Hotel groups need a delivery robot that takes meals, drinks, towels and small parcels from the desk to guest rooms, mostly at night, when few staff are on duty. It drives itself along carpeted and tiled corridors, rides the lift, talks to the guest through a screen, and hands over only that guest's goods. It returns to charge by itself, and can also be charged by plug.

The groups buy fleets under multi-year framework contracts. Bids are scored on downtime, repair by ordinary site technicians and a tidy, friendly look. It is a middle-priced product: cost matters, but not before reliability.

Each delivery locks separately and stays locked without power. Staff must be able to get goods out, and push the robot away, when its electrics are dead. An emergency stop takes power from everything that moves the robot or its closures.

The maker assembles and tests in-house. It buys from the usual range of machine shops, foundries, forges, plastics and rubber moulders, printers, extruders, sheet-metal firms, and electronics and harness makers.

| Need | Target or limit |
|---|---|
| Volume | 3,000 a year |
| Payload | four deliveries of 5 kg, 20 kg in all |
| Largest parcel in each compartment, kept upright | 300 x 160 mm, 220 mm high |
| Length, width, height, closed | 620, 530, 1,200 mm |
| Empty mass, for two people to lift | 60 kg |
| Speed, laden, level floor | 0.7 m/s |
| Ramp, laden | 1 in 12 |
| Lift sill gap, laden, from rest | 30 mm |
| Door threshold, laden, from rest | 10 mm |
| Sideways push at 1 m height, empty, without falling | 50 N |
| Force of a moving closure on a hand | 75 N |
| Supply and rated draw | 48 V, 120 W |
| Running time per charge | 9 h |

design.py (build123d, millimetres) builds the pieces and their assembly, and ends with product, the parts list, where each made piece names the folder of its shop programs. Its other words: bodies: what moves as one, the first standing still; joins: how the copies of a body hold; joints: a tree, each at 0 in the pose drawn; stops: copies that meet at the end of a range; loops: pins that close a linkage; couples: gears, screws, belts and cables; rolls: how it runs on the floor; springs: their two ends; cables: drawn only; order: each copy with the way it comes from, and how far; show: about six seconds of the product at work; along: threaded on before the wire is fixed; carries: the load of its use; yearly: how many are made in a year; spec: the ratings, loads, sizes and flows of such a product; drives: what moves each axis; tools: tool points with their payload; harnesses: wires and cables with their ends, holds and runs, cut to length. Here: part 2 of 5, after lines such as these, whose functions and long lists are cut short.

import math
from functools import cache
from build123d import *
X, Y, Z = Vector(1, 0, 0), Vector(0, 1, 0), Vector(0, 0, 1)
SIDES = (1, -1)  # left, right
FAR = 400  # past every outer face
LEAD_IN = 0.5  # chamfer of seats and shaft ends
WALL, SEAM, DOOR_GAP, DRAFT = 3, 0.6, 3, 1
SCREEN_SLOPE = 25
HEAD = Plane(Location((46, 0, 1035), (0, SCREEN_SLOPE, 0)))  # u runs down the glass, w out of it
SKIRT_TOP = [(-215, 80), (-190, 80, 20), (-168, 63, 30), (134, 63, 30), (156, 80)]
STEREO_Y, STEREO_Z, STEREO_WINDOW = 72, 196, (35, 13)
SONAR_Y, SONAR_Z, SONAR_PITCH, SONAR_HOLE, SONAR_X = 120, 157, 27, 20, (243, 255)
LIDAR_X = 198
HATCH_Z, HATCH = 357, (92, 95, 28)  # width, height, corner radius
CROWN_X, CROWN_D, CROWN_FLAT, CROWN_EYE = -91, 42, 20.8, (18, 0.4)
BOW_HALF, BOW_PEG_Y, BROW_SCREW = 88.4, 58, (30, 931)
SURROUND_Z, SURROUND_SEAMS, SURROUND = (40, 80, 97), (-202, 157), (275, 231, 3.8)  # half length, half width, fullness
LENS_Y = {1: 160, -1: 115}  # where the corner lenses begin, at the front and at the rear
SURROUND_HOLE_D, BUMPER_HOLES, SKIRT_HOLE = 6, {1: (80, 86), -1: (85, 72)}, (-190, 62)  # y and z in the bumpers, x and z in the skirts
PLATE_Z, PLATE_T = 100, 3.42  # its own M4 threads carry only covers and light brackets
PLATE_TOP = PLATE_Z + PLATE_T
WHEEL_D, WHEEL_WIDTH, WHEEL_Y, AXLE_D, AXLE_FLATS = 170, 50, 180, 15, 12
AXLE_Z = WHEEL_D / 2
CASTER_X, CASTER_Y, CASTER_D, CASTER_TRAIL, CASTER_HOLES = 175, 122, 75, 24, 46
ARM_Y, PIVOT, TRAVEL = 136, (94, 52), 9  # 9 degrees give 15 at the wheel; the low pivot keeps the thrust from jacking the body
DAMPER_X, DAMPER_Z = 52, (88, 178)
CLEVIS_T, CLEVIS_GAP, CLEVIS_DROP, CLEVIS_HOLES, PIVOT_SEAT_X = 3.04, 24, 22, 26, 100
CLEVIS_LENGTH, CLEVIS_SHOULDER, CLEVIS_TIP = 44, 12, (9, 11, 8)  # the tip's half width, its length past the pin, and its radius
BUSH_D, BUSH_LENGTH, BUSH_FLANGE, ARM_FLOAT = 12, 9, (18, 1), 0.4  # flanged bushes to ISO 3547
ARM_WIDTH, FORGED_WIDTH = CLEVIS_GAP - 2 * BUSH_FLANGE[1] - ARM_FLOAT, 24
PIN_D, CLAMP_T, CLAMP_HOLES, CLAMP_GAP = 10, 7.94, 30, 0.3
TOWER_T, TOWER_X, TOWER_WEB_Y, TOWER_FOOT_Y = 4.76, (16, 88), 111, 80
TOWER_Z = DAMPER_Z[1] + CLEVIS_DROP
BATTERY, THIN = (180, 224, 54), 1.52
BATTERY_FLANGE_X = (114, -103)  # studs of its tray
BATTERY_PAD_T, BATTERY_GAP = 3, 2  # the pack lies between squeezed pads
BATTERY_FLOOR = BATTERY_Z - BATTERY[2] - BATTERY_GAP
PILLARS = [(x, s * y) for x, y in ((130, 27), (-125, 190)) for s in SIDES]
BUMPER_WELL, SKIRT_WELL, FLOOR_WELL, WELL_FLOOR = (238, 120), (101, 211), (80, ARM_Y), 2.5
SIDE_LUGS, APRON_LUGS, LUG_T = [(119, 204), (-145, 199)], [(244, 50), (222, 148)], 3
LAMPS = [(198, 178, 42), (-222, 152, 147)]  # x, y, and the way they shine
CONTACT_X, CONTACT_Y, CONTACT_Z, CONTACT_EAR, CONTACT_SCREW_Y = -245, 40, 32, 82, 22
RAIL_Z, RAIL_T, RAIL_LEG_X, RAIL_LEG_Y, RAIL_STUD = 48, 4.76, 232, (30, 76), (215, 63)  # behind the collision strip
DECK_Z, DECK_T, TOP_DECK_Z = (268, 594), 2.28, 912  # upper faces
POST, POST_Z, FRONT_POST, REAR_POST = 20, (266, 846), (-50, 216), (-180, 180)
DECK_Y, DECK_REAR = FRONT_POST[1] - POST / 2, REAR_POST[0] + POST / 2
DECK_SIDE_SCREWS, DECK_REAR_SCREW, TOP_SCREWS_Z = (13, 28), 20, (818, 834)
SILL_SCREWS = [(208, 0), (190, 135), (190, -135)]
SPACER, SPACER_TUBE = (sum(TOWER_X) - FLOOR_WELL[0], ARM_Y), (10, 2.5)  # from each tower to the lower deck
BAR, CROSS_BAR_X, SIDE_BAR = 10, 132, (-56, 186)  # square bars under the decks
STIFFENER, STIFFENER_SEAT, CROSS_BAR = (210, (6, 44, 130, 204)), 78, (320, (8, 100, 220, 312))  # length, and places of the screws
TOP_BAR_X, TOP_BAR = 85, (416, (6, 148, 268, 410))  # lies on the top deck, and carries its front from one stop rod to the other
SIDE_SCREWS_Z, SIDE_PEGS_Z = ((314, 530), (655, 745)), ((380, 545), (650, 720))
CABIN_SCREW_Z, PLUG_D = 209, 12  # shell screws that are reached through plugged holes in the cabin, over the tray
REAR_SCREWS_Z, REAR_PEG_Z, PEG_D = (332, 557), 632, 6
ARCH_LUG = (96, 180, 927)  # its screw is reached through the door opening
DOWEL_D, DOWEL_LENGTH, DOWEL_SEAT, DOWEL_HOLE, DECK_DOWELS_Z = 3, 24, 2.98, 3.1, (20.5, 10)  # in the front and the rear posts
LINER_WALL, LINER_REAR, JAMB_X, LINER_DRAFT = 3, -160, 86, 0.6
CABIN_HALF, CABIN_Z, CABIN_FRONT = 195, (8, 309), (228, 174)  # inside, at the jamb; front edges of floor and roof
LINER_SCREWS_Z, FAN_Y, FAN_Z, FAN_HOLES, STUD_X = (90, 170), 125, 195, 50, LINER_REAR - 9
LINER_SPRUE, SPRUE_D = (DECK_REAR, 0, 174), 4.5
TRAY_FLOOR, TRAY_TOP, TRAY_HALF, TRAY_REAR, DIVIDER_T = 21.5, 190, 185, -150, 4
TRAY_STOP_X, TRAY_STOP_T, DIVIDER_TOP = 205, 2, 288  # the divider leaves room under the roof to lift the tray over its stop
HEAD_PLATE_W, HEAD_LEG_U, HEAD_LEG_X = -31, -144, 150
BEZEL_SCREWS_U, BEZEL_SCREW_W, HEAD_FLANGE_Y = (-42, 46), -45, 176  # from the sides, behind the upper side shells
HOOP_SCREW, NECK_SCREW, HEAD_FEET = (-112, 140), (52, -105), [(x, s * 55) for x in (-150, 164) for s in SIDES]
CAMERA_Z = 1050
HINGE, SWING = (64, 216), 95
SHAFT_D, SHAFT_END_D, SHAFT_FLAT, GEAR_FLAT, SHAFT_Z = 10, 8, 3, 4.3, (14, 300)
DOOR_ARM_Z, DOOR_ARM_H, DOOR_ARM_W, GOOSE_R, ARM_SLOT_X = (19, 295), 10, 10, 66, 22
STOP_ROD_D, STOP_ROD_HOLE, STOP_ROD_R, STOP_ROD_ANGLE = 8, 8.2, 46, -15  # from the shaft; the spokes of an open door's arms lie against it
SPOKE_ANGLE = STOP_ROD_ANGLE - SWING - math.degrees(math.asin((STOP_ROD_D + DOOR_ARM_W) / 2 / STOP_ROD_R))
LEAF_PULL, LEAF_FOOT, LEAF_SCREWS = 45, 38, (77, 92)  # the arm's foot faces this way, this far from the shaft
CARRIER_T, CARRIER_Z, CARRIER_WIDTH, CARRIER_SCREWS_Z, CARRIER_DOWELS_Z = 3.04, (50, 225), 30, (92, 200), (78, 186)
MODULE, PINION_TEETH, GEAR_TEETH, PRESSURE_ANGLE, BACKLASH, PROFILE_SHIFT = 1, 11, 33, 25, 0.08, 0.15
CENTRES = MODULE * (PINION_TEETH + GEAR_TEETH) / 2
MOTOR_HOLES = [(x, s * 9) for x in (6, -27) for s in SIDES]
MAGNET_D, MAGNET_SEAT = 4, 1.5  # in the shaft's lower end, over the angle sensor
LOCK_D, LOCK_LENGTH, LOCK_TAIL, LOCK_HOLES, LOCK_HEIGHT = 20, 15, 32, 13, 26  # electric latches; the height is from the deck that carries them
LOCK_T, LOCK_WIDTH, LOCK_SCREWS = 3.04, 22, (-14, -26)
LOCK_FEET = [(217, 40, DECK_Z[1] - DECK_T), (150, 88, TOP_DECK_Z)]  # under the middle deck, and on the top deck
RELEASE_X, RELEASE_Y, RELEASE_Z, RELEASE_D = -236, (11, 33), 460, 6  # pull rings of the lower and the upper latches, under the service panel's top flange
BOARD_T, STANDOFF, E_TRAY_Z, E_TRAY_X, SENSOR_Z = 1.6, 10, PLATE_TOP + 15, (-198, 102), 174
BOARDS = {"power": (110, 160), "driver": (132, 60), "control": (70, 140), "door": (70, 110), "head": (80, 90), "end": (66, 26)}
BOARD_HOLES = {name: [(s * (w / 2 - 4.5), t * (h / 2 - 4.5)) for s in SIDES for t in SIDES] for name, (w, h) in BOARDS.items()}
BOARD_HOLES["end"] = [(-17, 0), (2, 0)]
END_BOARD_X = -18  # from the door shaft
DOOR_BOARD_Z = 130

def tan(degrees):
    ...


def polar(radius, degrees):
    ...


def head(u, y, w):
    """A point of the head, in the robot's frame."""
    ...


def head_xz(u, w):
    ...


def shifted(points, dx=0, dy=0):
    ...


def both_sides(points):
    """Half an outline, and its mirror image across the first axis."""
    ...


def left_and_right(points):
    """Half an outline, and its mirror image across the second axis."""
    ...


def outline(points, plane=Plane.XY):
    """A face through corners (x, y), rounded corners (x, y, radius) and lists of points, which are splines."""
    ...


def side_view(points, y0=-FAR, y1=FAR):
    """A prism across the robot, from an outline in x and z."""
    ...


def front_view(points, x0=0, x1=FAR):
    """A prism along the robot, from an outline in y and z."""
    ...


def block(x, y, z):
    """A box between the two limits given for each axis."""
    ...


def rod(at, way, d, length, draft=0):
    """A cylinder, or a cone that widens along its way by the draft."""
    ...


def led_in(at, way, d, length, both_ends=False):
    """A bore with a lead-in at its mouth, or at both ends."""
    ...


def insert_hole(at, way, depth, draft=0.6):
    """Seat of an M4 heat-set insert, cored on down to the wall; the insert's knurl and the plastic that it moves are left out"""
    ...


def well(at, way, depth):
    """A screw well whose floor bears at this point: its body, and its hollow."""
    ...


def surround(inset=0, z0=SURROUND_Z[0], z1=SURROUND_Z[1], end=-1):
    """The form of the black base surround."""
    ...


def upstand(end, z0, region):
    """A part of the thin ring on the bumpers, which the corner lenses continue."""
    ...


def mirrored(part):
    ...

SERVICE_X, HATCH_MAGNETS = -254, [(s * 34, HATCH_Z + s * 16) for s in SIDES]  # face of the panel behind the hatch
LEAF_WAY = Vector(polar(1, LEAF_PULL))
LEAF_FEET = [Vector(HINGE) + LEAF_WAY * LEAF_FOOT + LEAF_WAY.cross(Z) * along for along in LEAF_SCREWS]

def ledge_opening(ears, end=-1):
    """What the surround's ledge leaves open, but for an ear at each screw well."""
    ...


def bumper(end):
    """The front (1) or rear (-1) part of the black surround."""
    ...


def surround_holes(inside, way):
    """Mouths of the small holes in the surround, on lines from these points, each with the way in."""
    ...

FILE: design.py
def bumper_holes(end):
    y, z = BUMPER_HOLES[end]
    return surround_holes([(0, s * y, z) for s in SIDES], X * end)


def skirt_holes(side=1):
    return surround_holes([(SKIRT_HOLE[0], 0, SKIRT_HOLE[1])], Y * side)


def drilled(moulding, mouths):
    with BuildPart() as part:
        add(moulding)
        add([rod(at - way * WALL, way, SURROUND_HOLE_D, 4 * WALL) for at, way in mouths], mode=Mode.SUBTRACT)
    return part.part


def make_front_bumper():
    return drilled(bumper(1), bumper_holes(1))


def make_rear_bumper():
    return drilled(bumper(-1), bumper_holes(-1))


def skirt_span():
    (low, ledge, _), (rear, front) = SURROUND_Z, SURROUND_SEAMS
    return side_view([(rear + 0.1, low - 1), (rear + 0.55, ledge + 2), (front - 0.55, ledge + 2), (front - 0.1, low - 1)], 0)


def under_skirt(inset=0):
    """All that lies under the skirts' stepped top."""
    return side_view(shifted([(-FAR, 80)] + SKIRT_TOP[1:] + [(FAR, 80)], 0, -inset) + [(FAR, 0), (-FAR, 0)])


@cache
def skirt_moulding():
    low, ledge, _ = SURROUND_Z
    ears = [(s * SKIRT_WELL[0], SKIRT_WELL[1]) for s in SIDES]
    wells = [well((x, y, PLATE_Z), -Z, PLATE_Z - SKIRT_TOP[2][1] + 1) for x, y in ears]
    with BuildPart() as skirt:
        add(surround(0, low, ledge + 2) & under_skirt())
        add(surround(WALL, low - 1) & under_skirt(WALL), mode=Mode.SUBTRACT)
        extrude(ledge_opening(ears), amount=70, dir=Z, mode=Mode.SUBTRACT)
        add(skirt_span(), mode=Mode.INTERSECT)
        add([body for body, _ in wells])
        add([hollow for _, hollow in wells], mode=Mode.SUBTRACT)
    return skirt.part


def make_skirt_left():
    return drilled(skirt_moulding(), skirt_holes())


def make_skirt_right():
    return mirrored(make_skirt_left())


def lens_mitre(end):
    """The lens's slanted inner end, as y and z."""
    return [(LENS_Y[end] + 14.4, SURROUND_Z[1] - 2), (LENS_Y[end] - 0.4, SURROUND_Z[2] + 1)]


@cache
def lens(end):
    """The left corner lens at the front (1) or rear (-1)."""
    _, ledge, top = SURROUND_Z
    seam = SURROUND_SEAMS[end > 0]
    with BuildPart() as part:
        add(upstand(end, ledge + 0.1, front_view([*lens_mitre(end), (FAR, top + 1), (FAR, ledge - 2)], 0, end * FAR)))
        tail = [(seam + end, ledge - 1), (seam + end * 2, ledge + 4), (seam + end * 20, top - 0.2, 30), (end * FAR, top - 0.2), (end * FAR, ledge - 1)]
        add(side_view(tail), mode=Mode.INTERSECT)
    return part.part


def make_front_lens_left():
    return lens(1)


def make_front_lens_right():
    return mirrored(lens(1))


def make_rear_lens_left():
    return lens(-1)


def make_rear_lens_right():
    return mirrored(lens(-1))


# ---------------------------------------------------------------- Cabins: liner; tray and divider

def liner_form(inset=0, front=CABIN_FRONT[0] + 40):
    """The liner's outer box, which widens toward its mouth. Heights are from the deck."""
    ends = []
    for x in (LINER_REAR + inset, front):
        grow = LINER_WALL - inset + (x - JAMB_X) * tan(LINER_DRAFT)
        corners = [(CABIN_HALF + grow, CABIN_Z[0] - grow, 6 - inset), (CABIN_HALF + grow, CABIN_Z[1] + grow, 6 - inset)]
        ends.append(outline(left_and_right(corners), Plane.YZ.offset(x)).outer_wire())
    under_neck = shifted([(-10, 250), (62, 322), (-10, 322)], LINER_REAR + 1.4 * inset)
    return Solid.make_loft(ends, ruled=True) - side_view(under_neck)


def liner_lips():
    """How far the liner's floor and roof reach out to the doors."""
    floor = both_sides([(CABIN_FRONT[0], 80, 200), (190, 176, 70), (130, 210), (0, 210)])
    roof = both_sides([(CABIN_FRONT[1], 60, 120), (136, 160, 70), (92, 210), (0, 210)])
    return [Solid.extrude(outline(plan, Plane.XY.offset(z)), Z * 16).rotate(Axis((JAMB_X, 0, z), Y), lean) for plan, z, lean in ((floor, -3.5, 0.8), (roof, 303, -0.8))]


def liner_moulding():
    back, (z0, z1) = LINER_REAR + 0.5, (DOOR_ARM_Z[0] + 7, DOOR_ARM_Z[1] - 7)
    feet = [(DECK_REAR, s * REAR_POST[1], z) for s in SIDES for z in LINER_SCREWS_Z]
    studs = [(STUD_X, s * FAN_Y + t * FAN_HOLES / 2, FAN_Z + t * FAN_HOLES / 2) for s in SIDES for t in SIDES]
    studs += [(STUD_X, y, DOOR_BOARD_Z + z) for z, y in BOARD_HOLES["door"]]
    with BuildPart() as liner:
        add(liner_form() & block((-FAR, JAMB_X), (-FAR, FAR), (-10, FAR)).fuse(*liner_lips()))
        add(block((JAMB_X - LINER_WALL, JAMB_X), (-219, 219), (z0 + 1, z1 - 1)))  # jambs
        add([rod(p, X, 8.6, back - p[0], DRAFT) for p in feet] + [rod(p, X, 6, back - p[0], DRAFT) for p in studs])
        add(rod(LINER_SPRUE, X, SPRUE_D, back - LINER_SPRUE[0], 1.5))
        for mouth in ((STUD_X, s * FAN_Y, FAN_Z) for s in SIDES):  # ducts from the fans to their grilles
            add(rod(mouth, X, 60.4, back - STUD_X, DRAFT) - rod(mouth, X, 57, back - STUD_X, -DRAFT))
        add(liner_form(LINER_WALL), mode=Mode.SUBTRACT)
        for z in DOOR_ARM_Z:  # slots for the door arms
            add(side_view([(ARM_SLOT_X, z - 6), (JAMB_X + 1, z - 6.7), (JAMB_X + 1, z + 7), (ARM_SLOT_X, z + 6.3)]), mode=Mode.SUBTRACT)
        add([insert_hole(p, X, 9) for p in feet] + [rod(p, X, 2.3, 9.8) for p in studs], mode=Mode.SUBTRACT)
        with BuildSketch(Plane.YZ.offset(LINER_REAR)):  # fan grilles
            for s in SIDES:
                for row in range(-3, 4):
                    with Locations((s * FAN_Y, FAN_Z + 7 * row)):
                        SlotOverall(2 * math.sqrt(27 ** 2 - (7 * row) ** 2), 3.5)
        extrude(amount=LINER_WALL, mode=Mode.SUBTRACT)
    return liner.part


def access_holes():
    """Holes for a driver in the liner's back and sides: the mouth in the cabin, and the way out through the wall."""
    back = [(Vector(LINER_REAR + LINER_WALL, s * REAR_POST[1], CABIN_SCREW_Z), -X) for s in SIDES]
    half = CABIN_HALF + (FRONT_POST[0] - JAMB_X) * tan(LINER_DRAFT)
    return back + [(Vector(FRONT_POST[0], s * half, CABIN_SCREW_Z), (Y * s).rotate(Axis.Z, s * LINER_DRAFT)) for s in SIDES]


def make_liner():
    with BuildPart() as liner:
        add(liner_moulding())
        add([rod(mouth - way, way, PLUG_D, LINER_WALL + 2) for mouth, way in access_holes()], mode=Mode.SUBTRACT)
    return liner.part


LINER_PAD_X, LINER_PAD_T = (-60, 150), (10, 6)  # squeezed by a third


def pad(thickness, length=240):
    with BuildPart() as strip:
        with BuildSketch():
            RectangleRounded(20, length, 4)
        extrude(amount=thickness)
    return strip.part


def make_tray_stop():
    """Keeps the tray off the doors when the robot brakes; the tray is lifted over it."""
    return pad(TRAY_STOP_T, 120)


def make_battery_pad():
    return pad(BATTERY_PAD_T, 160)


def make_rear_liner_pad():
    return pad(LINER_PAD_T[0])


def make_front_liner_pad():
    return pad(LINER_PAD_T[1])


TRAY_PLAN = both_sides([(222, 76, 200), (176, TRAY_HALF, 70), (TRAY_REAR, TRAY_HALF, 12)])
TRAY_RIM = [(0, TRAY_TOP), (92, 150, 20), (98, TRAY_FLOOR + 5, 8), (FAR, TRAY_FLOOR + 5)]  # x, z
TRAY_RIBS_X, TRAY_VENTS_Y, TRAY_VENT = (-110, -15, 60), (FAN_Y - 20, FAN_Y, FAN_Y + 20), (6, 50)
TRAY_CUPS = [(x, s * y) for x, y in ((-10, 100), (82, 100), (158, 56)) for s in SIDES]


def tray_form(inset=0, top=TRAY_TOP):
    """The tray's outer form, with its six cup recesses and two troughs, on which it stands."""
    under = TRAY_FLOOR - LINER_WALL + inset
    with BuildPart() as form:
        with BuildSketch(Plane.XY.offset(under)):
            add(outline(TRAY_PLAN))
            if inset:
                offset(amount=-inset)
        extrude(amount=top - under, taper=-DRAFT)
        with BuildSketch(Plane.XY.offset(inset)):
            with Locations(TRAY_CUPS):
                Circle(35 - inset)
            with Locations([(-102, s * 95) for s in SIDES]):
                RectangleRounded(56 - 2 * inset, 130 - 2 * inset, 14 - inset)
        extrude(amount=under - inset, taper=-8)
    return form.part


def tray_notches(grow=0):
    """A dip in each side's rim, and vents in the back, before the fans; the vents are open at the top"""
    x, low, (width, depth), top = FRONT_POST[0], TRAY_TOP - 14 - grow, TRAY_VENT, TRAY_TOP + 1
    dip = side_view(shifted(left_and_right([(26 + grow, top), (12 + grow, low, 10)]), x))
    vent = left_and_right([(width / 2 + 1 + grow, top), (width / 2 + grow, TRAY_TOP - depth - grow, 2)])
    return [dip, *(front_view(shifted(vent, s * y), -140, -FAR) for y in TRAY_VENTS_Y for s in SIDES)]


def make_tray():
    under, groove = TRAY_FLOOR - LINER_WALL, DIVIDER_T / 2 + 0.15
    with BuildPart() as tray:
        add(tray_form())
        for s in SIDES:  # ribs up the side walls
            rib = left_and_right([(3.4, s * (TRAY_HALF - 1)), (0.8, s * (TRAY_HALF + 2))])
            add([Solid.extrude(outline(shifted(rib, x), Plane.XY.offset(under)), Vector(0, s * tan(DRAFT), 1) * (TRAY_TOP - under)) for x in TRAY_RIBS_X])
        add(tray_form(LINER_WALL, TRAY_TOP + 1), mode=Mode.SUBTRACT)
        add([side_view([*TRAY_RIM, (FAR, FAR), (0, FAR)]), *tray_notches()], mode=Mode.SUBTRACT)
        with BuildSketch(Plane.XY.offset(under)):  # front skirt
            add(outline(shifted(TRAY_PLAN, -1)))
            add(outline(shifted(TRAY_PLAN, -3.2)), mode=Mode.SUBTRACT)
            Rectangle(2 * FAR, 280, mode=Mode.INTERSECT)
        extrude(amount=1 - under, taper=0.7)
        add(rod((0, 0, 0), Z, SPRUE_D, under + 1, DRAFT))  # the sprue stays as a middle foot
        for s in SIDES:  # groove for the divider
            add(front_view([(s * groove, TRAY_FLOOR), (s * (groove + 0.2), TRAY_FLOOR + 9), (s * (groove + 1.6), TRAY_FLOOR + 9), (s * (groove + 1.8), TRAY_FLOOR)], -140, 212)
                & side_view([(-140, under), (-138, TRAY_FLOOR + 10), (206, TRAY_FLOOR + 10), (212, under)]))
        add(front_view(left_and_right([(groove, TRAY_TOP - 14), (groove + 0.3, TRAY_TOP + 1)]), -140, -FAR), mode=Mode.SUBTRACT)
    return tray.part


def make_divider():
    hook = TRAY_TOP - 13.5
    with BuildPart() as divider:
        extrude(outline([(-147, TRAY_FLOOR, 3), (210, TRAY_FLOOR, 3), (206, 215, 60), (180, DIVIDER_TOP, 14), (-108, DIVIDER_TOP, 20), (-155, DIVIDER_TOP - 52, 20), (-155, hook, 2), (-147, hook)]), amount=DIVIDER_T / 2, taper=2)
        mirror(about=Plane.XY)
    return divider.part


# ---------------------------------------------------------------- Sheet metal

def bent(points, t, radius=None):
    """Section of a bent sheet: one face runs through the points, and the metal lies to their left."""
    radius, points = radius or t, [Vector(p) for p in points]
    ways = [(b - a).normalized() for a, b in zip(points, points[1:])]
    near, far = [], []
    for p, a, b in zip(points, ways[:1] + ways, ways + ways[-1:]):
        q, turn = p + Z.cross(a + b) * t / (1 + a.dot(b)), a.cross(b).Z
        near.append((p.X, p.Y, radius + t * (turn > 0)) if abs(turn) > 1e-6 else (p.X, p.Y))
        far.append((q.X, q.Y, radius + t * (turn < 0)) if abs(turn) > 1e-6 else (q.X, q.Y))
    return near + far[::-1]


def plan_view(points, z0=-FAR, z1=3 * FAR):
    """An upright prism, from an outline in x and y."""
    return Solid.extrude(outline(points, Plane.XY.offset(z0)), Z * (z1 - z0))


def holes(points, d, z, reach=6):
    """Upright holes through a sheet that lies at this height."""
    return [rod((x, y, z - reach), Z, d, 2 * reach) for x, y in points]


def pairs(*points):
    """Each point on the left and on the right."""
    return [(x, s * y) for x, y in points for s in SIDES]


CLINCH_HOLE, STANDOFF_HOLE, STUD_D = {4: 5.4, 5: 6.4}, 4.2, 5
CASTERS = pairs((CASTER_X, CASTER_Y), (-CASTER_X, CASTER_Y))
CASTER_BOLTS = pairs((CASTER_HOLES / 2, CASTER_HOLES / 2), (-CASTER_HOLES / 2, CASTER_HOLES / 2))
CASTER_SCREWS = [(x + dx, y + dy) for x, y in CASTERS for dx, dy in CASTER_BOLTS]
PIVOT_STUDS, DAMPER_STUDS = (pairs((x + CLEVIS_HOLES / 2, ARM_Y), (x - CLEVIS_HOLES / 2, ARM_Y)) for x in (PIVOT_SEAT_X, DAMPER_X))
TOWER_STUDS = pairs((TOWER_X[0] + 10, TOWER_FOOT_Y + 7), (TOWER_X[1] - 10, TOWER_FOOT_Y + 7))
BATTERY_STUDS = pairs(*((x, 70) for x in BATTERY_FLANGE_X))
E_TRAY_SCREWS = pairs((E_TRAY_X[0] - 12, 45), (E_TRAY_X[1] + 12, 45))
SENSOR_LEGS = (LIDAR_X - 35, LIDAR_X + 35)
SENSOR_SCREWS = pairs((SENSOR_LEGS[0] - 11, 22), (SENSOR_LEGS[1] + 11, 22))
LIDAR_SCREWS = pairs((LIDAR_X - 20, 20), (LIDAR_X + 20, 20))
STEREO_AT = (214.5, STEREO_Y - 5)  # inboard of its window, so that both lenses see 60 degrees outward
STEREO_SCREWS = pairs(*shifted([(0, -18), (0, 18)], *STEREO_AT))
COMPUTER_X, COMPUTER = 42, (70, 120, 36)
COMPUTER_SCREWS = pairs((COMPUTER_X, COMPUTER[1] / 2 + 7))
# Middle of each board that stands on clinched standoffs, and the underside of its sheet
BOARD_SEATS = {"power": [(-135, 0, E_TRAY_Z - THIN)], "control": [(-37, 0, E_TRAY_Z - THIN)], "driver": [(-110, s * 117, E_TRAY_Z - THIN) for s in SIDES],
               "head": [(-30, -128, TOP_DECK_Z - DECK_T), (-30, 128, TOP_DECK_Z - DECK_T)],
               "end": [(HINGE[0] + END_BOARD_X, s * HINGE[1], z - DECK_T) for z in DECK_Z for s in SIDES]}


def standoffs(*boards):
    return [(x + dx, y + dy, z) for board in boards for x, y, z in BOARD_SEATS[board] for dx, dy in BOARD_HOLES[board]]


def make_base_plate():
    half = [(254, 112, 60), (214, 184, 60), (128, 220, 60), (95, 220, 3), (95, 152, 5), (75.5, 152, 3), (75.5, 112, 4),
            (-37, 112, 4), (-37, 152, 3), (-91, 152, 5), (-91, 220, 3), (-128, 220, 60), (-214, 184, 60), (-254, 112, 60), (-254, 26, 3), (-234, 26, 5)]
    with BuildPart() as plate:
        with BuildSketch():
            add(outline(both_sides(half)))
            with Locations((-12, 98)):  # battery sockets
                RectangleRounded(48, 20, 5, mode=Mode.SUBTRACT)
            with Locations((-20, 0), (-165, 0), (LIDAR_X, 0)):
                RectangleRounded(50, 100, 12, mode=Mode.SUBTRACT)
            m4 = E_TRAY_SCREWS + SENSOR_SCREWS + pairs(BUMPER_WELL, (-BUMPER_WELL[0], BUMPER_WELL[1]), SKIRT_WELL, (-SKIRT_WELL[0], SKIRT_WELL[1]))
            m4 += pairs(*SIDE_LUGS, *APRON_LUGS, (CONTACT_X, CONTACT_EAR))
            studs = TOWER_STUDS + BATTERY_STUDS + pairs(RAIL_STUD)
            for d, points in ((6.6, CASTER_SCREWS + PILLARS), (5.5, PIVOT_STUDS), (STUD_D, studs), (4, m4), (10, pairs(*(p[:2] for p in LAMPS)))):
                with Locations(points):
                    Circle(d / 2, mode=Mode.SUBTRACT)
        extrude(amount=PLATE_T)
    return plate.part


CLEVIS_EYE, PIVOT_EYE = (0, -CLEVIS_DROP), (PIVOT[0] - PIVOT_SEAT_X, PIVOT[1] - PLATE_Z)


def clevis(x, z):
    """Hangs from z = 0, with its pin at x and z."""
    half, end, (tip, past, radius) = CLEVIS_GAP / 2 + CLEVIS_T, CLEVIS_LENGTH / 2, CLEVIS_TIP
    low = z - past
    with BuildPart() as fork:
        add(front_view(bent([(half, low), (half, 0), (-half, 0), (-half, low)], CLEVIS_T), -end, end))
        add(side_view([(end, 1), (end, -CLEVIS_SHOULDER), (x + tip, low, radius), (x - tip, low, radius), (-end, -CLEVIS_SHOULDER), (-end, 1)]), mode=Mode.INTERSECT)
        add(holes([(s * CLEVIS_HOLES / 2, 0) for s in SIDES], STUD_D, 0) + [rod((x, -20, z), Y, PIN_D, 40)], mode=Mode.SUBTRACT)
    return fork.part


def make_clevis():
    """Carries the damper's upper eye."""
    return clevis(*CLEVIS_EYE)


def make_pivot_clevis():
    """Carries the suspension arm."""
    return clevis(*PIVOT_EYE)


def make_bumper_rail():
    """Backs the front bumper behind the collision strip, and leads a bump through two legs into the base plate."""
    x, top = RAIL_LEG_X, RAIL_Z + RAIL_T
    half = [(270.2, 70, 550), (262, 135, 150), (241, 177, 85), (208, 202.5, 3), (202, 192, 3), (232, 170, 70), (249, 132, 70), (249, 95, 20), (x + 13, 82)]
    with BuildPart() as rail:
        add(plan_view(both_sides(half), RAIL_Z, top))
        leg = bent([(x + 16, top), (x + RAIL_T, top), (x + RAIL_T, PLATE_Z), (RAIL_STUD[0] - 10, PLATE_Z)], RAIL_T, 7.2)
        add([side_view(leg, *(s * y for y in RAIL_LEG_Y)) for s in SIDES])
        add(holes(pairs(RAIL_STUD), 5.5, PLATE_Z), mode=Mode.SUBTRACT)
    return rail.part


def make_tower():
    """Stands on the base plate, with x = 0 at its middle."""
    middle, height = sum(TOWER_X) / 2, TOWER_Z - PLATE_TOP
    with BuildPart() as tower:
        section = [(TOWER_FOOT_Y, 0), (TOWER_WEB_Y + TOWER_T, 0), (TOWER_WEB_Y + TOWER_T, height), (ARM_Y + 15, height)]
        add(front_view(bent(section, TOWER_T), TOWER_X[0] - middle, TOWER_X[1] - middle))
        add(holes([(x - middle, y) for x, y in TOWER_STUDS[::2]], 5.5, 0) + holes([(x - middle, y) for x, y in DAMPER_STUDS[::2]], 5.5, height), mode=Mode.SUBTRACT)
        add(holes([(s * (FLOOR_WELL[0] - middle), FLOOR_WELL[1]) for s in SIDES], 4, height), mode=Mode.SUBTRACT)
    return tower.part


def make_axle_clamp():
    with BuildPart() as clamp:
        with BuildSketch():
            RectangleRounded(CLAMP_HOLES + 17, ARM_WIDTH, 3)
            with GridLocations(CLAMP_HOLES, 0, 2, 1):
                Circle(3.3, mode=Mode.SUBTRACT)
        extrude(amount=CLAMP_T)
    return clamp.part


def make_battery_tray():
    x, low, front, rear = BATTERY[0] / 2 + 0.4, BATTERY_FLOOR, BATTERY_FLANGE_X[0] + 8, BATTERY_FLANGE_X[1] - 8
    with BuildPart() as tray:
        add(side_view(bent([(front, PLATE_Z), (x, PLATE_Z), (x, low), (-x, low), (-x, PLATE_Z), (rear, PLATE_Z)], THIN), -82, 82))
        y = BATTERY[1] / 2 + 0.5
        add(front_view(bent([(y, low + 14), (y, low), (-y, low), (-y, low + 14)], THIN), -40, 40))
        add(holes(BATTERY_STUDS + E_TRAY_SCREWS[2:], 5.5, PLATE_Z), mode=Mode.SUBTRACT)
    return tray.part

def hat(x0, x1, top, foot=19):
    """Section of a bridge that stands on the base plate."""
    low, high = PLATE_TOP, top - THIN
    return bent([(x0 - foot, low), (x0 + THIN, low), (x0 + THIN, high), (x1 - THIN, high), (x1 - THIN, low), (x1 + foot, low)], THIN)


def make_electronics_tray():
    with BuildPart() as tray:
        add(side_view(hat(*E_TRAY_X, E_TRAY_Z), -58, 58))
        top = both_sides([(E_TRAY_X[1] - 6, 76, 4), (-42, 76, 4), (-42, 148, 4), (-179, 148, 4), (-179, 84, 4), (E_TRAY_X[0] + 6, 84, 4)])
        add(plan_view(top, E_TRAY_Z - THIN, E_TRAY_Z))
        add(holes([p[:2] for p in standoffs("power", "control", "driver")], STANDOFF_HOLE, E_TRAY_Z), mode=Mode.SUBTRACT)
        add(holes(E_TRAY_SCREWS, 4.5, PLATE_TOP) + holes(COMPUTER_SCREWS, CLINCH_HOLE[4], E_TRAY_Z), mode=Mode.SUBTRACT)
    return tray.part


def make_sensor_bracket():
    with BuildPart() as bracket:
        add(side_view(hat(*SENSOR_LEGS, SENSOR_Z), -35, 35))
        top = both_sides([(SENSOR_LEGS[1] - 6, 100, 4), (200, 100, 4), (SENSOR_LEGS[0] + 6, 45, 4)])
        add(plan_view(top, SENSOR_Z - THIN, SENSOR_Z))
        add(holes(SENSOR_SCREWS, 4.5, PLATE_TOP) + holes(LIDAR_SCREWS + STEREO_SCREWS, 3.4, SENSOR_Z), mode=Mode.SUBTRACT)
    return bracket.part


SERVICE_SCREW_Y, SWITCH_Y, JACK_Y = 60, -13, 15
RELEASES = pairs(*((RELEASE_X, y) for y in RELEASE_Y))
# Bars under the decks, in plan: two lie over the spacers and carry the lower deck's sides; three carry the middle deck's front
STIFFENERS = [[Pos(SPACER[0], s * SPACER[1]) * Rot(Z=-45 * s) * Pos(X=-STIFFENER_SEAT) for s in SIDES], [Pos(x, y) for x, y in pairs(SIDE_BAR)]]
STOP_RODS = pairs(*shifted([polar(STOP_ROD_R, STOP_ROD_ANGLE)], *HINGE))
CROSS_BAR_AT = Pos(CROSS_BAR_X, -CROSS_BAR[0] / 2) * Rot(Z=90)
TOP_BAR_AT = Pos(TOP_BAR_X, -TOP_BAR[0] / 2) * Rot(Z=90)
LOCK_BRACKETS = [[Plane((x, s * y, z), polar(1, s * LEAF_PULL), up).location for s in SIDES] for (x, y, z), up in zip(LOCK_FEET, (-Z, Z))]


def spots(places, distances):
    """Points in plan, so far along the x axis of each place."""
    return [tuple((place * Pos(X=d)).position)[:2] for place in places for d in distances]


BAR_SCREWS = [spots(STIFFENERS[0], STIFFENER[1]), spots(STIFFENERS[1], STIFFENER[1]) + spots([CROSS_BAR_AT], CROSS_BAR[1])]
TOP_BAR_SCREWS = spots([TOP_BAR_AT], TOP_BAR[1])


def deck_bar(length, screws, clear=()):
    """Hangs from z = 0."""
    with BuildPart() as bar:
        with BuildSketch(Plane.YZ):
            Rectangle(BAR, BAR, align=(Align.CENTER, Align.MAX))
        extrude(amount=length)
        add(holes([(x, 0) for x in screws], 4, -BAR / 2) + holes([(x, 0) for x in clear], 4.5, -BAR / 2), mode=Mode.SUBTRACT)
    return bar.part


def make_stiffener():
    return deck_bar(*STIFFENER, [STIFFENER_SEAT])


def make_cross_bar():
    return deck_bar(*CROSS_BAR)


def make_top_bar():
    return deck_bar(*TOP_BAR)


def make_lock_bracket():
    """Stands on z = 0, with the latch's seat at x = 0."""
    half = LOCK_WIDTH / 2
    with BuildPart() as bracket:
        add(side_view(bent([(LOCK_SCREWS[1] - 6, 0), (0, 0), (0, LOCK_HEIGHT + 10)], LOCK_T), -half, half))
        add(front_view(left_and_right([(half, -1), (half, LOCK_HEIGHT + 9, 8)]), -FAR, 1), mode=Mode.INTERSECT)
        add(holes([(x, 0) for x in LOCK_SCREWS], 4.8, 0) + [rod((1, s * LOCK_HOLES / 2, LOCK_HEIGHT), -X, 3.4, 6) for s in SIDES], mode=Mode.SUBTRACT)
    return bracket.part


def make_deck():
    """The lower and the middle deck; z = 0 is the upper face."""
    plan = [(222, 60, 150), (198, 150, 60), (150, 198, 60), (116, 213, 20), (84, 214, 6), (82, 229, 5), (10, 229, 4), (10, 197, 2), (-126, 197, 20), (-162, 190)]
    with BuildPart() as deck:
        add(plan_view(both_sides(plan), -DECK_T, 0))
        add(front_view(bent([(-DECK_Y, 37), (-DECK_Y, -DECK_T), (DECK_Y, -DECK_T), (DECK_Y, 37)], DECK_T), -120, 4))
        add(side_view(bent([(DECK_REAR, 32), (DECK_REAR, -DECK_T), (-150, -DECK_T)], DECK_T), -190, 190))
        for window in ([(90, 30, 12), (15, 105, 12), (-30, 105, 12)], [(-90, 120, 12), (-145, 120, 12)]):
            add(plan_view(both_sides(window)), mode=Mode.SUBTRACT)
        add(holes(PILLARS, 6.6, 0) + holes(STOP_RODS, STOP_ROD_HOLE, 0) + holes(SILL_SCREWS + pairs(SPACER) + BAR_SCREWS[0] + BAR_SCREWS[1], 4.5, 0), mode=Mode.SUBTRACT)
        add(holes([p[:2] for p in standoffs("end")[:4]], STANDOFF_HOLE, 0) + holes(spots(LOCK_BRACKETS[0], LOCK_SCREWS), CLINCH_HOLE[4], 0), mode=Mode.SUBTRACT)
        add([rod((FRONT_POST[0], -FAR, z), Y, CLINCH_HOLE[5], 2 * FAR) for z in DECK_SIDE_SCREWS], mode=Mode.SUBTRACT)
        add(rod((FRONT_POST[0], -FAR, DECK_DOWELS_Z[0]), Y, DOWEL_HOLE, 2 * FAR), mode=Mode.SUBTRACT)
        add([rod((DECK_REAR, s * REAR_POST[1], DECK_DOWELS_Z[1]), X, DOWEL_HOLE, 5) for s in SIDES], mode=Mode.SUBTRACT)
        for y, d in ((REAR_POST[1], 5), (SERVICE_SCREW_Y, 4)):
            add([rod((DECK_REAR, s * y, DECK_REAR_SCREW), X, CLINCH_HOLE[d], 5) for s in SIDES], mode=Mode.SUBTRACT)
    return deck.part


def make_top_deck():
    low, top = TOP_SCREWS_Z[0] - 10, TOP_DECK_Z
    x, y, z = ARCH_LUG
    plan = [(172, 64, 12), (128, 160, 12), (x - 8, 160, 2), (x - 8, 195, 2), (116, 195, 7), (116, 212, 8), (80, 212, 12), (56, 194, 12), (-76, 194, 20), (-162, 96)]
    with BuildPart() as deck:
        add(plan_view(both_sides(plan), top - DECK_T, top))
        add(front_view(bent([(DECK_Y, low), (DECK_Y, top), (-DECK_Y, top), (-DECK_Y, low)], DECK_T), FRONT_POST[0] - 18, FRONT_POST[0] + 9.5))
        for s in SIDES:  # tabs for the side shells' lugs
            add(side_view(bent([(x - 12, top - DECK_T), (x, top - DECK_T), (x, z + 9)], DECK_T), s * (y - 11), s * (y + 11)))
            add(rod((x, s * y, z), -X, CLINCH_HOLE[4], 5), mode=Mode.SUBTRACT)
        leg = left_and_right([(96, top + 1), (96, 890, 10), (160, 846, 10), (190, 846, 4), (190, low + 14, 4)])
        add(side_view(bent([(-150, top), (DECK_REAR, top), (DECK_REAR, low)], DECK_T)) & front_view(leg, -FAR, 0))
        add([rod((FRONT_POST[0], -FAR, z), Y, CLINCH_HOLE[5], 2 * FAR) for z in TOP_SCREWS_Z], mode=Mode.SUBTRACT)
        add([rod((DECK_REAR, s * REAR_POST[1], TOP_SCREWS_Z[1]), X, CLINCH_HOLE[5], 5) for s in SIDES], mode=Mode.SUBTRACT)
        add(holes(HEAD_FEET + TOP_BAR_SCREWS, 4.5, top) + holes([p[:2] for p in standoffs("head")], STANDOFF_HOLE, top), mode=Mode.SUBTRACT)
        add(holes(spots(LOCK_BRACKETS[1], LOCK_SCREWS), CLINCH_HOLE[4], top) + holes(STOP_RODS, STOP_ROD_HOLE, top), mode=Mode.SUBTRACT)
    return deck.part


def make_head_frame():
    """A desk under the screen, on a front leg and two rear legs, with side flanges for the bezel and a level tab for the ceiling camera."""
    top, w = TOP_DECK_Z, HEAD_PLATE_W
    ridge, slope = head_xz(HEAD_LEG_U, w), tan(SCREEN_SLOPE)
    heel, brow = (ridge[0] - (ridge[1] - top) * slope, top), (HEAD_LEG_X, ridge[1] - (HEAD_LEG_X - ridge[0]) * slope)
    root = (ridge[0] + (ridge[1] - CAMERA_Z) / slope, CAMERA_Z)
    plan = both_sides([(124, 60), (68, 170, 10), (-96, 170, 10), (-124, 146, 10), (-137, 60)])
    with BuildPart() as frame:
        add(side_view(bent([(HEAD_LEG_X + 22, top + DECK_T), (HEAD_LEG_X, top + DECK_T), brow, ridge, heel, (HEAD_FEET[0][0] + 9, top)], DECK_T)))
        add(Solid.extrude(outline(plan, HEAD), HEAD.z_dir * -50).fuse(block((-FAR, FAR), (-68, 68), (top - 1, top + 200))).clean(), mode=Mode.INTERSECT)
        extrude(outline(both_sides([(-92, 27, 2), (-210, 27)]), HEAD), amount=-300, mode=Mode.SUBTRACT)
        extrude(outline(both_sides([(66, 128, 15), (-66, 128, 15)]), HEAD), amount=-40, mode=Mode.SUBTRACT)
        add(side_view(bent([head_xz(-80, w), root, (CROWN_X - 17, CAMERA_Z)], DECK_T), -21, 21))
        flange = front_view(bent([(HEAD_FLANGE_Y, BEZEL_SCREW_W - 8), (HEAD_FLANGE_Y, w), (160, w)], DECK_T), BEZEL_SCREWS_U[0] - 10, BEZEL_SCREWS_U[1] + 10)
        add([HEAD * flange, HEAD * flange.mirror(Plane.XZ)])
        add([rod(head(u, -FAR, BEZEL_SCREW_W), Y, CLINCH_HOLE[4], 2 * FAR) for u in BEZEL_SCREWS_U], mode=Mode.SUBTRACT)
        add([rod(head(u, y, w - 5), HEAD.z_dir, CLINCH_HOLE[4], 10) for u, y in pairs(HOOP_SCREW)], mode=Mode.SUBTRACT)
        add([rod(head(HEAD_LEG_U - 1, s * NECK_SCREW[0], NECK_SCREW[1]), HEAD.x_dir, 4.5, 5) for s in SIDES], mode=Mode.SUBTRACT)
        add([rod((HEAD_LEG_X + 1, s * BROW_SCREW[0], BROW_SCREW[1]), -X, 4.5, 5) for s in SIDES], mode=Mode.SUBTRACT)
        add(holes(HEAD_FEET, CLINCH_HOLE[4], top) + holes(pairs((CROWN_X, 12)), 3.4, CAMERA_Z), mode=Mode.SUBTRACT)
    return frame.part


def make_service_panel():
    """Its face shuts the hatch's opening, so that the pull rings behind it are reached only with the lower rear shell off."""
    low, screws = DECK_Z[0] + 6, DECK_Z[0] + DECK_REAR_SCREW
    with BuildPart() as panel:
        add(side_view(bent([(RELEASE_X + 10, RELEASE_Z), (SERVICE_X, RELEASE_Z), (SERVICE_X, low), (DECK_REAR, low), (DECK_REAR, screws + 9)], THIN)))
        add(plan_view(both_sides([(0, 69), (-185, 69, 5), (-215, 48, 5), (-FAR, 48)])), mode=Mode.INTERSECT)
        add([rod((DECK_REAR, s * SERVICE_SCREW_Y, screws), -X, 4.5, 5) for s in SIDES] + [rod((SERVICE_X, JACK_Y, HATCH_Z), X, 8.2, 5)], mode=Mode.SUBTRACT)
        with BuildSketch(Plane.XY.offset(RELEASE_Z)):  # open slots for the cables' bushes
            with Locations(shifted(RELEASES, 10)):
                SlotCenterToCenter(20, RELEASE_D + 0.3)
        extrude(amount=-THIN, mode=Mode.SUBTRACT)
        with BuildSketch(Plane.YZ.offset(SERVICE_X)):  # cut-out of a 21 x 15 rocker switch
            with Locations((SWITCH_Y, HATCH_Z)):
                Rectangle(19.2, 12.9)
        extrude(amount=5, mode=Mode.SUBTRACT)
    return panel.part


CONTACT_T, CONTACT_TAB_Y = 0.76, 12


def make_charging_contact():
    """A strip under the contact block, with a 6.3 x 0.8 tab."""
    with BuildPart() as contact:
        add(front_view(bent([(CONTACT_TAB_Y + 6, 0), (CONTACT_TAB_Y, 0), (CONTACT_TAB_Y, 14)], CONTACT_T), -3.15, 3.15))
        with BuildSketch():
            with Locations((0, CONTACT_Y + 2)):
                RectangleRounded(16, 52, 3)
            with Locations((0, CONTACT_SCREW_Y)):
                Circle(1.6, mode=Mode.SUBTRACT)
        extrude(amount=-CONTACT_T)
    return contact.part


def contact_cup(inset=0, past=0):
    with BuildPart() as cup:
        with BuildSketch(Plane.XY.offset(inset)):
            RectangleRounded(21 - 2 * inset, 144 - 2 * inset, 5 - inset)
        extrude(amount=PLATE_Z - CONTACT_Z - inset + past, taper=-DRAFT)
    return cup.part


def contact_window(grow=0):
    """Opens the block's front wall, so that fingers reach both tabs"""
    return front_view(left_and_right([(32 + grow, PLATE_Z - CONTACT_Z + 1), (28 + grow, 8 - grow, 6)]), 0, 60)


def make_contact_block():
    height = PLATE_Z - CONTACT_Z
    with BuildPart() as holder:
        add(contact_cup())
        with BuildSketch(Plane.XY.offset(height)):
            RectangleRounded(16, 2 * CONTACT_EAR + 14, 3)
        extrude(amount=-WELL_FLOOR)
        ear = height - WELL_FLOOR
        gusset = front_view(left_and_right([(CONTACT_EAR + 4, ear), (CONTACT_EAR - 11, ear - 22)]), -10, 10)
        add([gusset & side_view([(s * 5, ear), (s * 7.2, ear), (s * 6.9, ear - 22), (s * 5.3, ear - 22)]) for s in SIDES])
        add(contact_cup(2.5, 1), mode=Mode.SUBTRACT)
        add(contact_window(), mode=Mode.SUBTRACT)
        add([rod((0, s * CONTACT_SCREW_Y, 10), -Z, 6, 8, DRAFT) for s in SIDES])
        with BuildSketch():  # key between the two contacts
            with Locations((-7, 0)):
                Rectangle(2.4, 26)
        extrude(amount=-5, taper=2)
        add(holes(pairs((0, CONTACT_EAR)), 4.5, height) + holes(pairs((0, CONTACT_SCREW_Y)), 2.3, 5), mode=Mode.SUBTRACT)
        add([block((-3.4, 3.4), (s * (CONTACT_TAB_Y - 1), s * (CONTACT_TAB_Y + 1)), (-1, 4)) for s in SIDES], mode=Mode.SUBTRACT)
    return holder.part


# ---------------------------------------------------------------- Posts, pillars and suspension

# Cross holes of each post: direction, height, diameter
FRONT_POST_HOLES = ([(Y, deck + z, 5.5) for deck in DECK_Z for z in DECK_SIDE_SCREWS] + [(Y, z, 5.5) for z in TOP_SCREWS_Z]
                    + [(Y, z, PEG_D) for level in SIDE_PEGS_Z for z in level] + [(X, deck + z, 5.5) for deck in DECK_Z for z in CARRIER_SCREWS_Z]
                    + [(Y, deck + CABIN_SCREW_Z, 4.5) for deck in DECK_Z] + [(Y, deck + DECK_DOWELS_Z[0], DOWEL_SEAT) for deck in DECK_Z]
                    + [(X, deck + z, DOWEL_SEAT) for deck in DECK_Z for z in CARRIER_DOWELS_Z])
REAR_POST_HOLES = ([(X, deck + DECK_REAR_SCREW, 5.5) for deck in DECK_Z] + [(X, TOP_SCREWS_Z[1], 5.5), (X, REAR_PEG_Z, PEG_D), (X, DECK_Z[1] + CABIN_SCREW_Z, 4.5)]
                   + [(X, deck + z, 4.5) for deck in DECK_Z for z in LINER_SCREWS_Z] + [(X, z, 4) for z in REAR_SCREWS_Z]
                   + [(Y, z, 4.5) for level in SIDE_SCREWS_Z for z in level] + [(X, deck + DECK_DOWELS_Z[1], DOWEL_SEAT) for deck in DECK_Z])


def post(cross_holes):
    """Solid square bar, which the through screws can't crush."""
    with BuildPart() as bar:
        with BuildSketch(Plane.XY.offset(POST_Z[0])):
            Rectangle(POST, POST)
        extrude(amount=POST_Z[1] - POST_Z[0])
        add([rod(Z * z - way * POST, way, d, 2 * POST) for way, z, d in cross_holes], mode=Mode.SUBTRACT)
    return bar.part


def make_front_post():
    return post(FRONT_POST_HOLES)


def make_rear_post():
    return post(REAR_POST_HOLES)


def turned(points):
    """A profile of radii and heights, turned about z."""
    return Solid.revolve(outline(points, Plane.XZ), 360, Axis.Z)


PILLAR_D, PILLAR_LENGTH, PILLAR_THREAD, PILLAR_DRILL = 15, DECK_Z[0] - DECK_T - PLATE_TOP, 12, 15


def tapped(d, core, thread, depth):
    """Profile of a blind tapped hole, from its mouth to the drill's point."""
    return [(d / 2, 0), (d / 2, thread), (core / 2, thread), (core / 2, depth), (0, depth + core / 2 * tan(31))]


def make_pillar():
    end = tapped(6, 5, PILLAR_THREAD, PILLAR_DRILL)[::-1] + [(PILLAR_D / 2 - 0.5, 0), (PILLAR_D / 2, 0.5)]
    with BuildPart() as pillar:
        add(turned(end + [(r, PILLAR_LENGTH - z) for r, z in end[::-1]]))
    return pillar.part


SPACER_Z = (TOWER_Z + TOWER_T, DECK_Z[0] - DECK_T - BAR)


def tube(d, wall, length):
    with BuildPart() as cut:
        with BuildSketch():
            Circle(d / 2)
            Circle(d / 2 - wall, mode=Mode.SUBTRACT)
        extrude(amount=length)
    return cut.part


def make_deck_spacer():
    return tube(*SPACER_TUBE, SPACER_Z[1] - SPACER_Z[0])


PIN_GRIPS, PIN_HEAD, PIN_SHANK, PIN_TIP = (30.6, ARM_WIDTH + 0.4), (13, 1.6), PIN_D - 0.1, 3.6
PIN_GROOVE = (8, 1.1)  # for a DIN 6799 clip 8


def groove(z, d, width):
    return turned([(d / 2, z), (d, z), (d, z + width), (d / 2, z + width)])


def pin_profile(grip):
    r, (d, t) = PIN_SHANK / 2, PIN_HEAD
    return [(0, -t), (d / 2, -t), (d / 2, 0), (r, 0), (r, grip + PIN_TIP - 0.8), (r - 0.5, grip + PIN_TIP), (0, grip + PIN_TIP)]


def pin(grip):
    with BuildPart() as part:
        add(turned(pin_profile(grip)))
        add(groove(grip, *PIN_GROOVE), mode=Mode.SUBTRACT)
    return part.part


def make_clevis_pin():
    return pin(PIN_GRIPS[0])


def make_eye_pin():
    return pin(PIN_GRIPS[1])


CLAMP_Z, CLAMP_SEAT, EYE_SLOT, EYE_SLOT_FLOOR, ARM_TOP = AXLE_Z - AXLE_FLATS / 2 + CLAMP_GAP, 49, (26, 12.4, 4.2), DAMPER_Z[0] - 9.5, 102
CLAMP_THREAD, CLAMP_DRILL = 14, 17
ARM_SHOULDER_X, ARM_SHOULDER_Z = (59, 76), 84  # top and foot of the slope that passes under the base plate's edge and the pivot clevis at full bump
ARM_BORES = [(*PIVOT, BUSH_D), (DAMPER_X, DAMPER_Z[0], PIN_D)]


def arm_forging():
    x, z = PIVOT
    shoulder = [(ARM_SHOULDER_X[1], ARM_SHOULDER_Z, 30), (ARM_SHOULDER_X[0], ARM_TOP, 12)]
    profile = [(x + 12, z - 12, 11), (x + 12, z + 8, 11), *shoulder, (-27, ARM_TOP, 7), (-40, 73.3, 4), (-61, 70, 3), (-61, 61, 3),
               (-30, 61, 4), (-25.5, CLAMP_Z - 1.3, 3), (27, CLAMP_Z - 1.3, 6), (58, 70, 14), (x - 9, z - 12, 11)]
    with BuildPart() as forging:
        extrude(outline(profile, Plane.XZ), amount=FORGED_WIDTH / 2, taper=3)
        mirror(about=Plane.XZ)
    return forging.part


def make_suspension_arm():
    """Each drive wheel follows the floor on its own arm and spring; the casters keep the body upright."""
    with BuildPart() as arm:
        add(arm_forging() & block((-FAR, FAR), (-ARM_WIDTH / 2, ARM_WIDTH / 2), (0, FAR)))
        add(block((-CLAMP_SEAT / 2, CLAMP_SEAT / 2), (-20, 20), (50, CLAMP_Z)), mode=Mode.SUBTRACT)
        add(block((-AXLE_D / 2 - 0.05, AXLE_D / 2 + 0.05), (-20, 20), (50, AXLE_Z + AXLE_FLATS / 2)), mode=Mode.SUBTRACT)
        with BuildSketch(Plane.XY.offset(EYE_SLOT_FLOOR)):
            with Locations((DAMPER_X, 0)):
                RectangleRounded(*EYE_SLOT)
        extrude(amount=60, mode=Mode.SUBTRACT)
        add([led_in((x, -ARM_WIDTH / 2, z), Y, d, ARM_WIDTH, True) for x, z, d in ARM_BORES], mode=Mode.SUBTRACT)
        with Locations([(s * CLAMP_HOLES / 2, 0, CLAMP_Z) for s in SIDES]):
            add(turned([(0, 0), *tapped(6, 5, CLAMP_THREAD, CLAMP_DRILL)]), mode=Mode.SUBTRACT)
    return arm.part


# 15.5 N/mm and 287 N as fitted: each wheel presses with 160 N, and grips with more than its rated 5 Nm both ways at a friction of 0.5.
# The empty robot keeps 190 N on its casters, and all four stay down to 1.6 m/s2
SPRING = {"wire": 3.6, "outer": 30, "active_coils": 6, "free_length": 63.5, "fitted_length": 45}
SPRING_SEAT, COLLAR_T, DAMPER_THREAD = 25, 5, 22  # the seat is above the damper's lower eye


def make_suspension_spring():
    with BuildPart() as spring:
        with BuildSketch():
            Circle(SPRING["outer"] / 2)
            Circle(SPRING["outer"] / 2 - SPRING["wire"], mode=Mode.SUBTRACT)
        extrude(amount=SPRING["fitted_length"])
    return spring.part


SONAR_CAN, SLEEVE_BORE = 16, 15.5


def make_sonar_sleeve():
    with BuildPart() as sleeve:
        with BuildSketch():
            Circle(SONAR_HOLE / 2)
            Circle(SLEEVE_BORE / 2, mode=Mode.SUBTRACT)
        extrude(amount=SONAR_X[1] - SONAR_X[0])
    return sleeve.part


# ---------------------------------------------------------------- Door drive, about its shaft, with heights from the deck

CARRIER_BACK = FRONT_POST[0] + POST / 2 - HINGE[0]
GEAR_Z, GEAR_FACE, GEAR_TOP = 36, 8, CARRIER_Z[0] - 1.6
SHAFT_SHOULDERS = (DOOR_ARM_Z[0] + DOOR_ARM_H / 2, DOOR_ARM_Z[1] - DOOR_ARM_H / 2)  # the arms seat on them
SHAFT_FLATS = [(SHAFT_FLAT, (SHAFT_Z[0], SHAFT_SHOULDERS[0])), (GEAR_FLAT, (SHAFT_SHOULDERS[0], GEAR_TOP)), (SHAFT_FLAT, (SHAFT_SHOULDERS[1], SHAFT_Z[1]))]
SHAFT_GROOVE_Z = GEAR_Z - PIN_GROOVE[1]  # for the clip under the gear
DOOR_SPACER_TUBE, DOOR_SPACER_Z = (13, 1.3), (CARRIER_Z[1] + 1.5, SHAFT_SHOULDERS[1])  # the upper arm stands on it, which sets the door's height
MOTOR_SHAFT_D, MOTOR_FLAT, MOTOR_PILOT = 6, 2.5, 10  # the pilot's seat is reamed in one jig with the bearing's
BEARING_SEAT = 21.99  # 22 M7, for F6900 bearings
GUSSET_X, GUSSET_Z, GUSSET_TAB = (-50, -16), (138, 172), 16  # where the gusset meets the carrier's top flange and its web


def make_door_carrier():
    (low, high), tip = CARRIER_Z, CARRIER_WIDTH / 2
    with BuildPart() as carrier:
        add(side_view(bent([(tip, high), (CARRIER_BACK, high), (CARRIER_BACK, low), (tip, low)], CARRIER_T)))
        add(plan_view(both_sides([(tip, tip, tip - 1), (-FAR, tip)])), mode=Mode.INTERSECT)
        add([led_in(Z * z, way, BEARING_SEAT, CARRIER_T) for z, way in zip(CARRIER_Z, (Z, -Z))], mode=Mode.SUBTRACT)
        add(holes([(-CENTRES, 0)], MOTOR_PILOT, low) + holes(shifted(MOTOR_HOLES, -CENTRES), 3.4, low), mode=Mode.SUBTRACT)
        for d, heights in ((CLINCH_HOLE[5], CARRIER_SCREWS_Z), (DOWEL_HOLE, CARRIER_DOWELS_Z)):
            add([rod((CARRIER_BACK, 0, z), X, d, 5) for z in heights], mode=Mode.SUBTRACT)
        with Locations((sum(GUSSET_X) / 2, 0, high)):
            Box(GUSSET_TAB + 0.2, CARRIER_T + 0.2, 10, mode=Mode.SUBTRACT)
    return carrier.part


def make_carrier_gusset():
    """Props the top flange, which carries the door; a tab locates it, and both ends are welded."""
    back, top, half, tab = CARRIER_BACK + CARRIER_T, CARRIER_Z[1] - CARRIER_T, GUSSET_TAB / 2, CARRIER_T - 0.5
    x = sum(GUSSET_X) / 2
    with BuildPart() as gusset:
        extrude(outline([(GUSSET_X[1], top - 4), (GUSSET_X[1], top), (x + half, top), (x + half, top + tab), (x - half, top + tab), (x - half, top), (GUSSET_X[0], top),
                         (back, GUSSET_Z[1]), (back, GUSSET_Z[0]), (back + 4, GUSSET_Z[0])]), amount=CARRIER_T)
    return gusset.part


def make_door_shaft():
    (low, high), r, end = SHAFT_Z, SHAFT_D / 2, SHAFT_END_D / 2
    journal = [(end - LEAD_IN, 0), (end, LEAD_IN), (end, DOOR_ARM_H), (r - 0.3, DOOR_ARM_H), (r, DOOR_ARM_H + 0.3)]
    with BuildPart() as shaft:
        add(turned([(0, low), *shifted(journal, 0, low), *((radius, high - z) for radius, z in journal[::-1]), (0, high)]))
        add([groove(SHAFT_GROOVE_Z, *PIN_GROOVE), rod(Z * low, Z, MAGNET_D + 0.1, MAGNET_SEAT)], mode=Mode.SUBTRACT)
        add([block((flat, 10), (-10, 10), z) for flat, z in SHAFT_FLATS], mode=Mode.SUBTRACT)
    return shaft.part


def make_door_spacer():
    return tube(*DOOR_SPACER_TUBE, DOOR_SPACER_Z[1] - DOOR_SPACER_Z[0])


STOP_ROD_Z, ROD_PIN_D, ROD_PIN_LENGTH = (DECK_Z[0] - 7, TOP_DECK_Z + 4), 2, 12  # spring pins ISO 8752
# On the lower deck, under the middle and the top deck, and with play over the top deck
ROD_PINS_Z = (DECK_Z[0] + ROD_PIN_D / 2, *(z - DECK_T - ROD_PIN_D / 2 for z in (DECK_Z[1], TOP_DECK_Z)), TOP_DECK_Z + ROD_PIN_D / 2 + 0.3)


def make_stop_rod():
    """Stands on the lower deck, props the two decks that carry the latches, and ends the swing of both doors of its side."""
    with BuildPart() as bar:
        with BuildSketch(Plane.XY.offset(STOP_ROD_Z[0])):
            Circle(STOP_ROD_D / 2)
        extrude(amount=STOP_ROD_Z[1] - STOP_ROD_Z[0])
        add([rod((-STOP_ROD_D, 0, z), X, ROD_PIN_D, 2 * STOP_ROD_D) for z in ROD_PINS_Z], mode=Mode.SUBTRACT)
    return bar.part


def make_rod_pin():
    return tube(ROD_PIN_D, 0.4, ROD_PIN_LENGTH)


def d_bore(d, flat):
    """A round hole with one flat, toward +x."""
    with BuildSketch() as bore:
        Circle(d / 2)
        with Locations((flat + d / 2, 0)):
            Rectangle(d, d, mode=Mode.SUBTRACT)
    return bore.sketch


DOOR_ARM_HUB, DOOR_ARM_BORE = 17, (SHAFT_END_D + 0.06, SHAFT_FLAT + 0.03)


def door_arm_forging():
    """A hub, a spoke, an arc round the side shell's edge, and a foot for the leaf. 200 N down on the open leaf's edge bend it with 115 MPa,
    and 100 N that press the leaf against its stop with 100 MPa."""
    half, across = DOOR_ARM_W / 2, LEAF_WAY.cross(Z)
    knee, toe = math.sqrt(GOOSE_R ** 2 - (LEAF_FOOT - half) ** 2), LEAF_SCREWS[1] + 7
    with BuildPart() as forging:
        with BuildSketch() as plan:
            add(outline([(0, 0), polar(150, SPOKE_ANGLE), polar(150, -50), polar(150, 0)]))
            Circle(GOOSE_R - half, mode=Mode.SUBTRACT)
            with Locations(Location(Vector(polar(GOOSE_R, SPOKE_ANGLE)), SPOKE_ANGLE)):
                Rectangle(2 * GOOSE_R, DOOR_ARM_W)
            Circle(GOOSE_R + half, mode=Mode.INTERSECT)
            with Locations(Location(LEAF_WAY * (LEAF_FOOT + 50), LEAF_PULL)):
                Rectangle(100, 300, mode=Mode.SUBTRACT)
            with Locations(Location(LEAF_WAY * (LEAF_FOOT - half) + across * (knee + toe) / 2, LEAF_PULL)):
                Rectangle(DOOR_ARM_W, toe - knee)
            Circle(DOOR_ARM_HUB / 2)
            fillet(plan.vertices(), 3)
        extrude(amount=DOOR_ARM_H / 2, taper=3)
        mirror(about=Plane.XY)
    return forging.part


def make_door_arm():
    with BuildPart() as arm:
        add(door_arm_forging())
        extrude(d_bore(*DOOR_ARM_BORE), amount=DOOR_ARM_H, both=True, mode=Mode.SUBTRACT)
        add([rod(foot - Vector(HINGE) + LEAF_WAY, -LEAF_WAY, 4.5, DOOR_ARM_W + 2) for foot in LEAF_FEET], mode=Mode.SUBTRACT)
        add(rod((0, 0, 0), X, 4, 10), mode=Mode.SUBTRACT)
    return arm.part


def gear_outline(teeth, shift):
    """Full-depth involute teeth, with one tooth on +x; the pair's contact ratio is 1.37."""
    pitch = MODULE * teeth / 2
    base, tip, root = pitch * math.cos(math.radians(PRESSURE_ANGLE)), pitch + (1 + shift) * MODULE, pitch - (1.25 - shift) * MODULE
    thickness = MODULE * (math.pi / 2 + 2 * shift * tan(PRESSURE_ANGLE)) - BACKLASH

    def half_angle(r):
        involute = [math.tan(a) - a for a in (math.radians(PRESSURE_ANGLE), math.acos(min(base / r, 1)))]
        return math.degrees(thickness / (2 * pitch) + involute[0] - involute[1])

    start = max(base, root + 0.5)
    flanks = [[polar(r, 360 * k / teeth - way * half_angle(r)) for r in (root, start, (start + tip) / 2, tip)] for k in range(teeth) for way in SIDES]
    with BuildSketch() as wheel:
        with BuildLine():
            for rising, falling, following in zip(flanks[::2], flanks[1::2], flanks[2::2] + flanks[:1]):
                ThreePointArc(rising[1:])
                Line(rising[3], falling[3])
                ThreePointArc(falling[1:])
                Polyline(falling[1], falling[0], following[0], following[1])
        make_face()
    return wheel.sketch


def make_door_gear():
    with BuildPart() as gear:
        extrude(gear_outline(GEAR_TEETH, -PROFILE_SHIFT), amount=GEAR_FACE)
        add(rod((0, 0, 0), Z, 14, GEAR_TOP - GEAR_Z))
        extrude(d_bore(SHAFT_D + 0.04, GEAR_FLAT + 0.02), amount=20, mode=Mode.SUBTRACT)
    return gear.part


def make_door_pinion():
    with BuildPart() as pinion:
        extrude(gear_outline(PINION_TEETH, PROFILE_SHIFT), amount=GEAR_FACE + 1)
        extrude(d_bore(MOTOR_SHAFT_D + 0.06, MOTOR_FLAT + 0.03), amount=20, mode=Mode.SUBTRACT)
    return pinion.part


# ---------------------------------------------------------------- Bare circuit boards

def bare_board(name):
    with BuildPart() as board:
        with BuildSketch():
            Rectangle(*BOARDS[name])
            with Locations(BOARD_HOLES[name]):
                Circle(1.6, mode=Mode.SUBTRACT)
        extrude(amount=BOARD_T)
    return board.part


def make_power_board():
    return bare_board("power")


def make_wheel_driver_board():
    return bare_board("driver")


def make_control_board():
    return bare_board("control")


def make_door_board():
    return bare_board("door")


def make_end_sensor_board():
    return bare_board("end")


def make_head_board():
    return bare_board("head")


# ---------------------------------------------------------------- Standard parts

def ring(bore, d, z0, z1):
    return turned([(bore / 2, z0), (d / 2, z0), (d / 2, z1), (bore / 2, z1)])
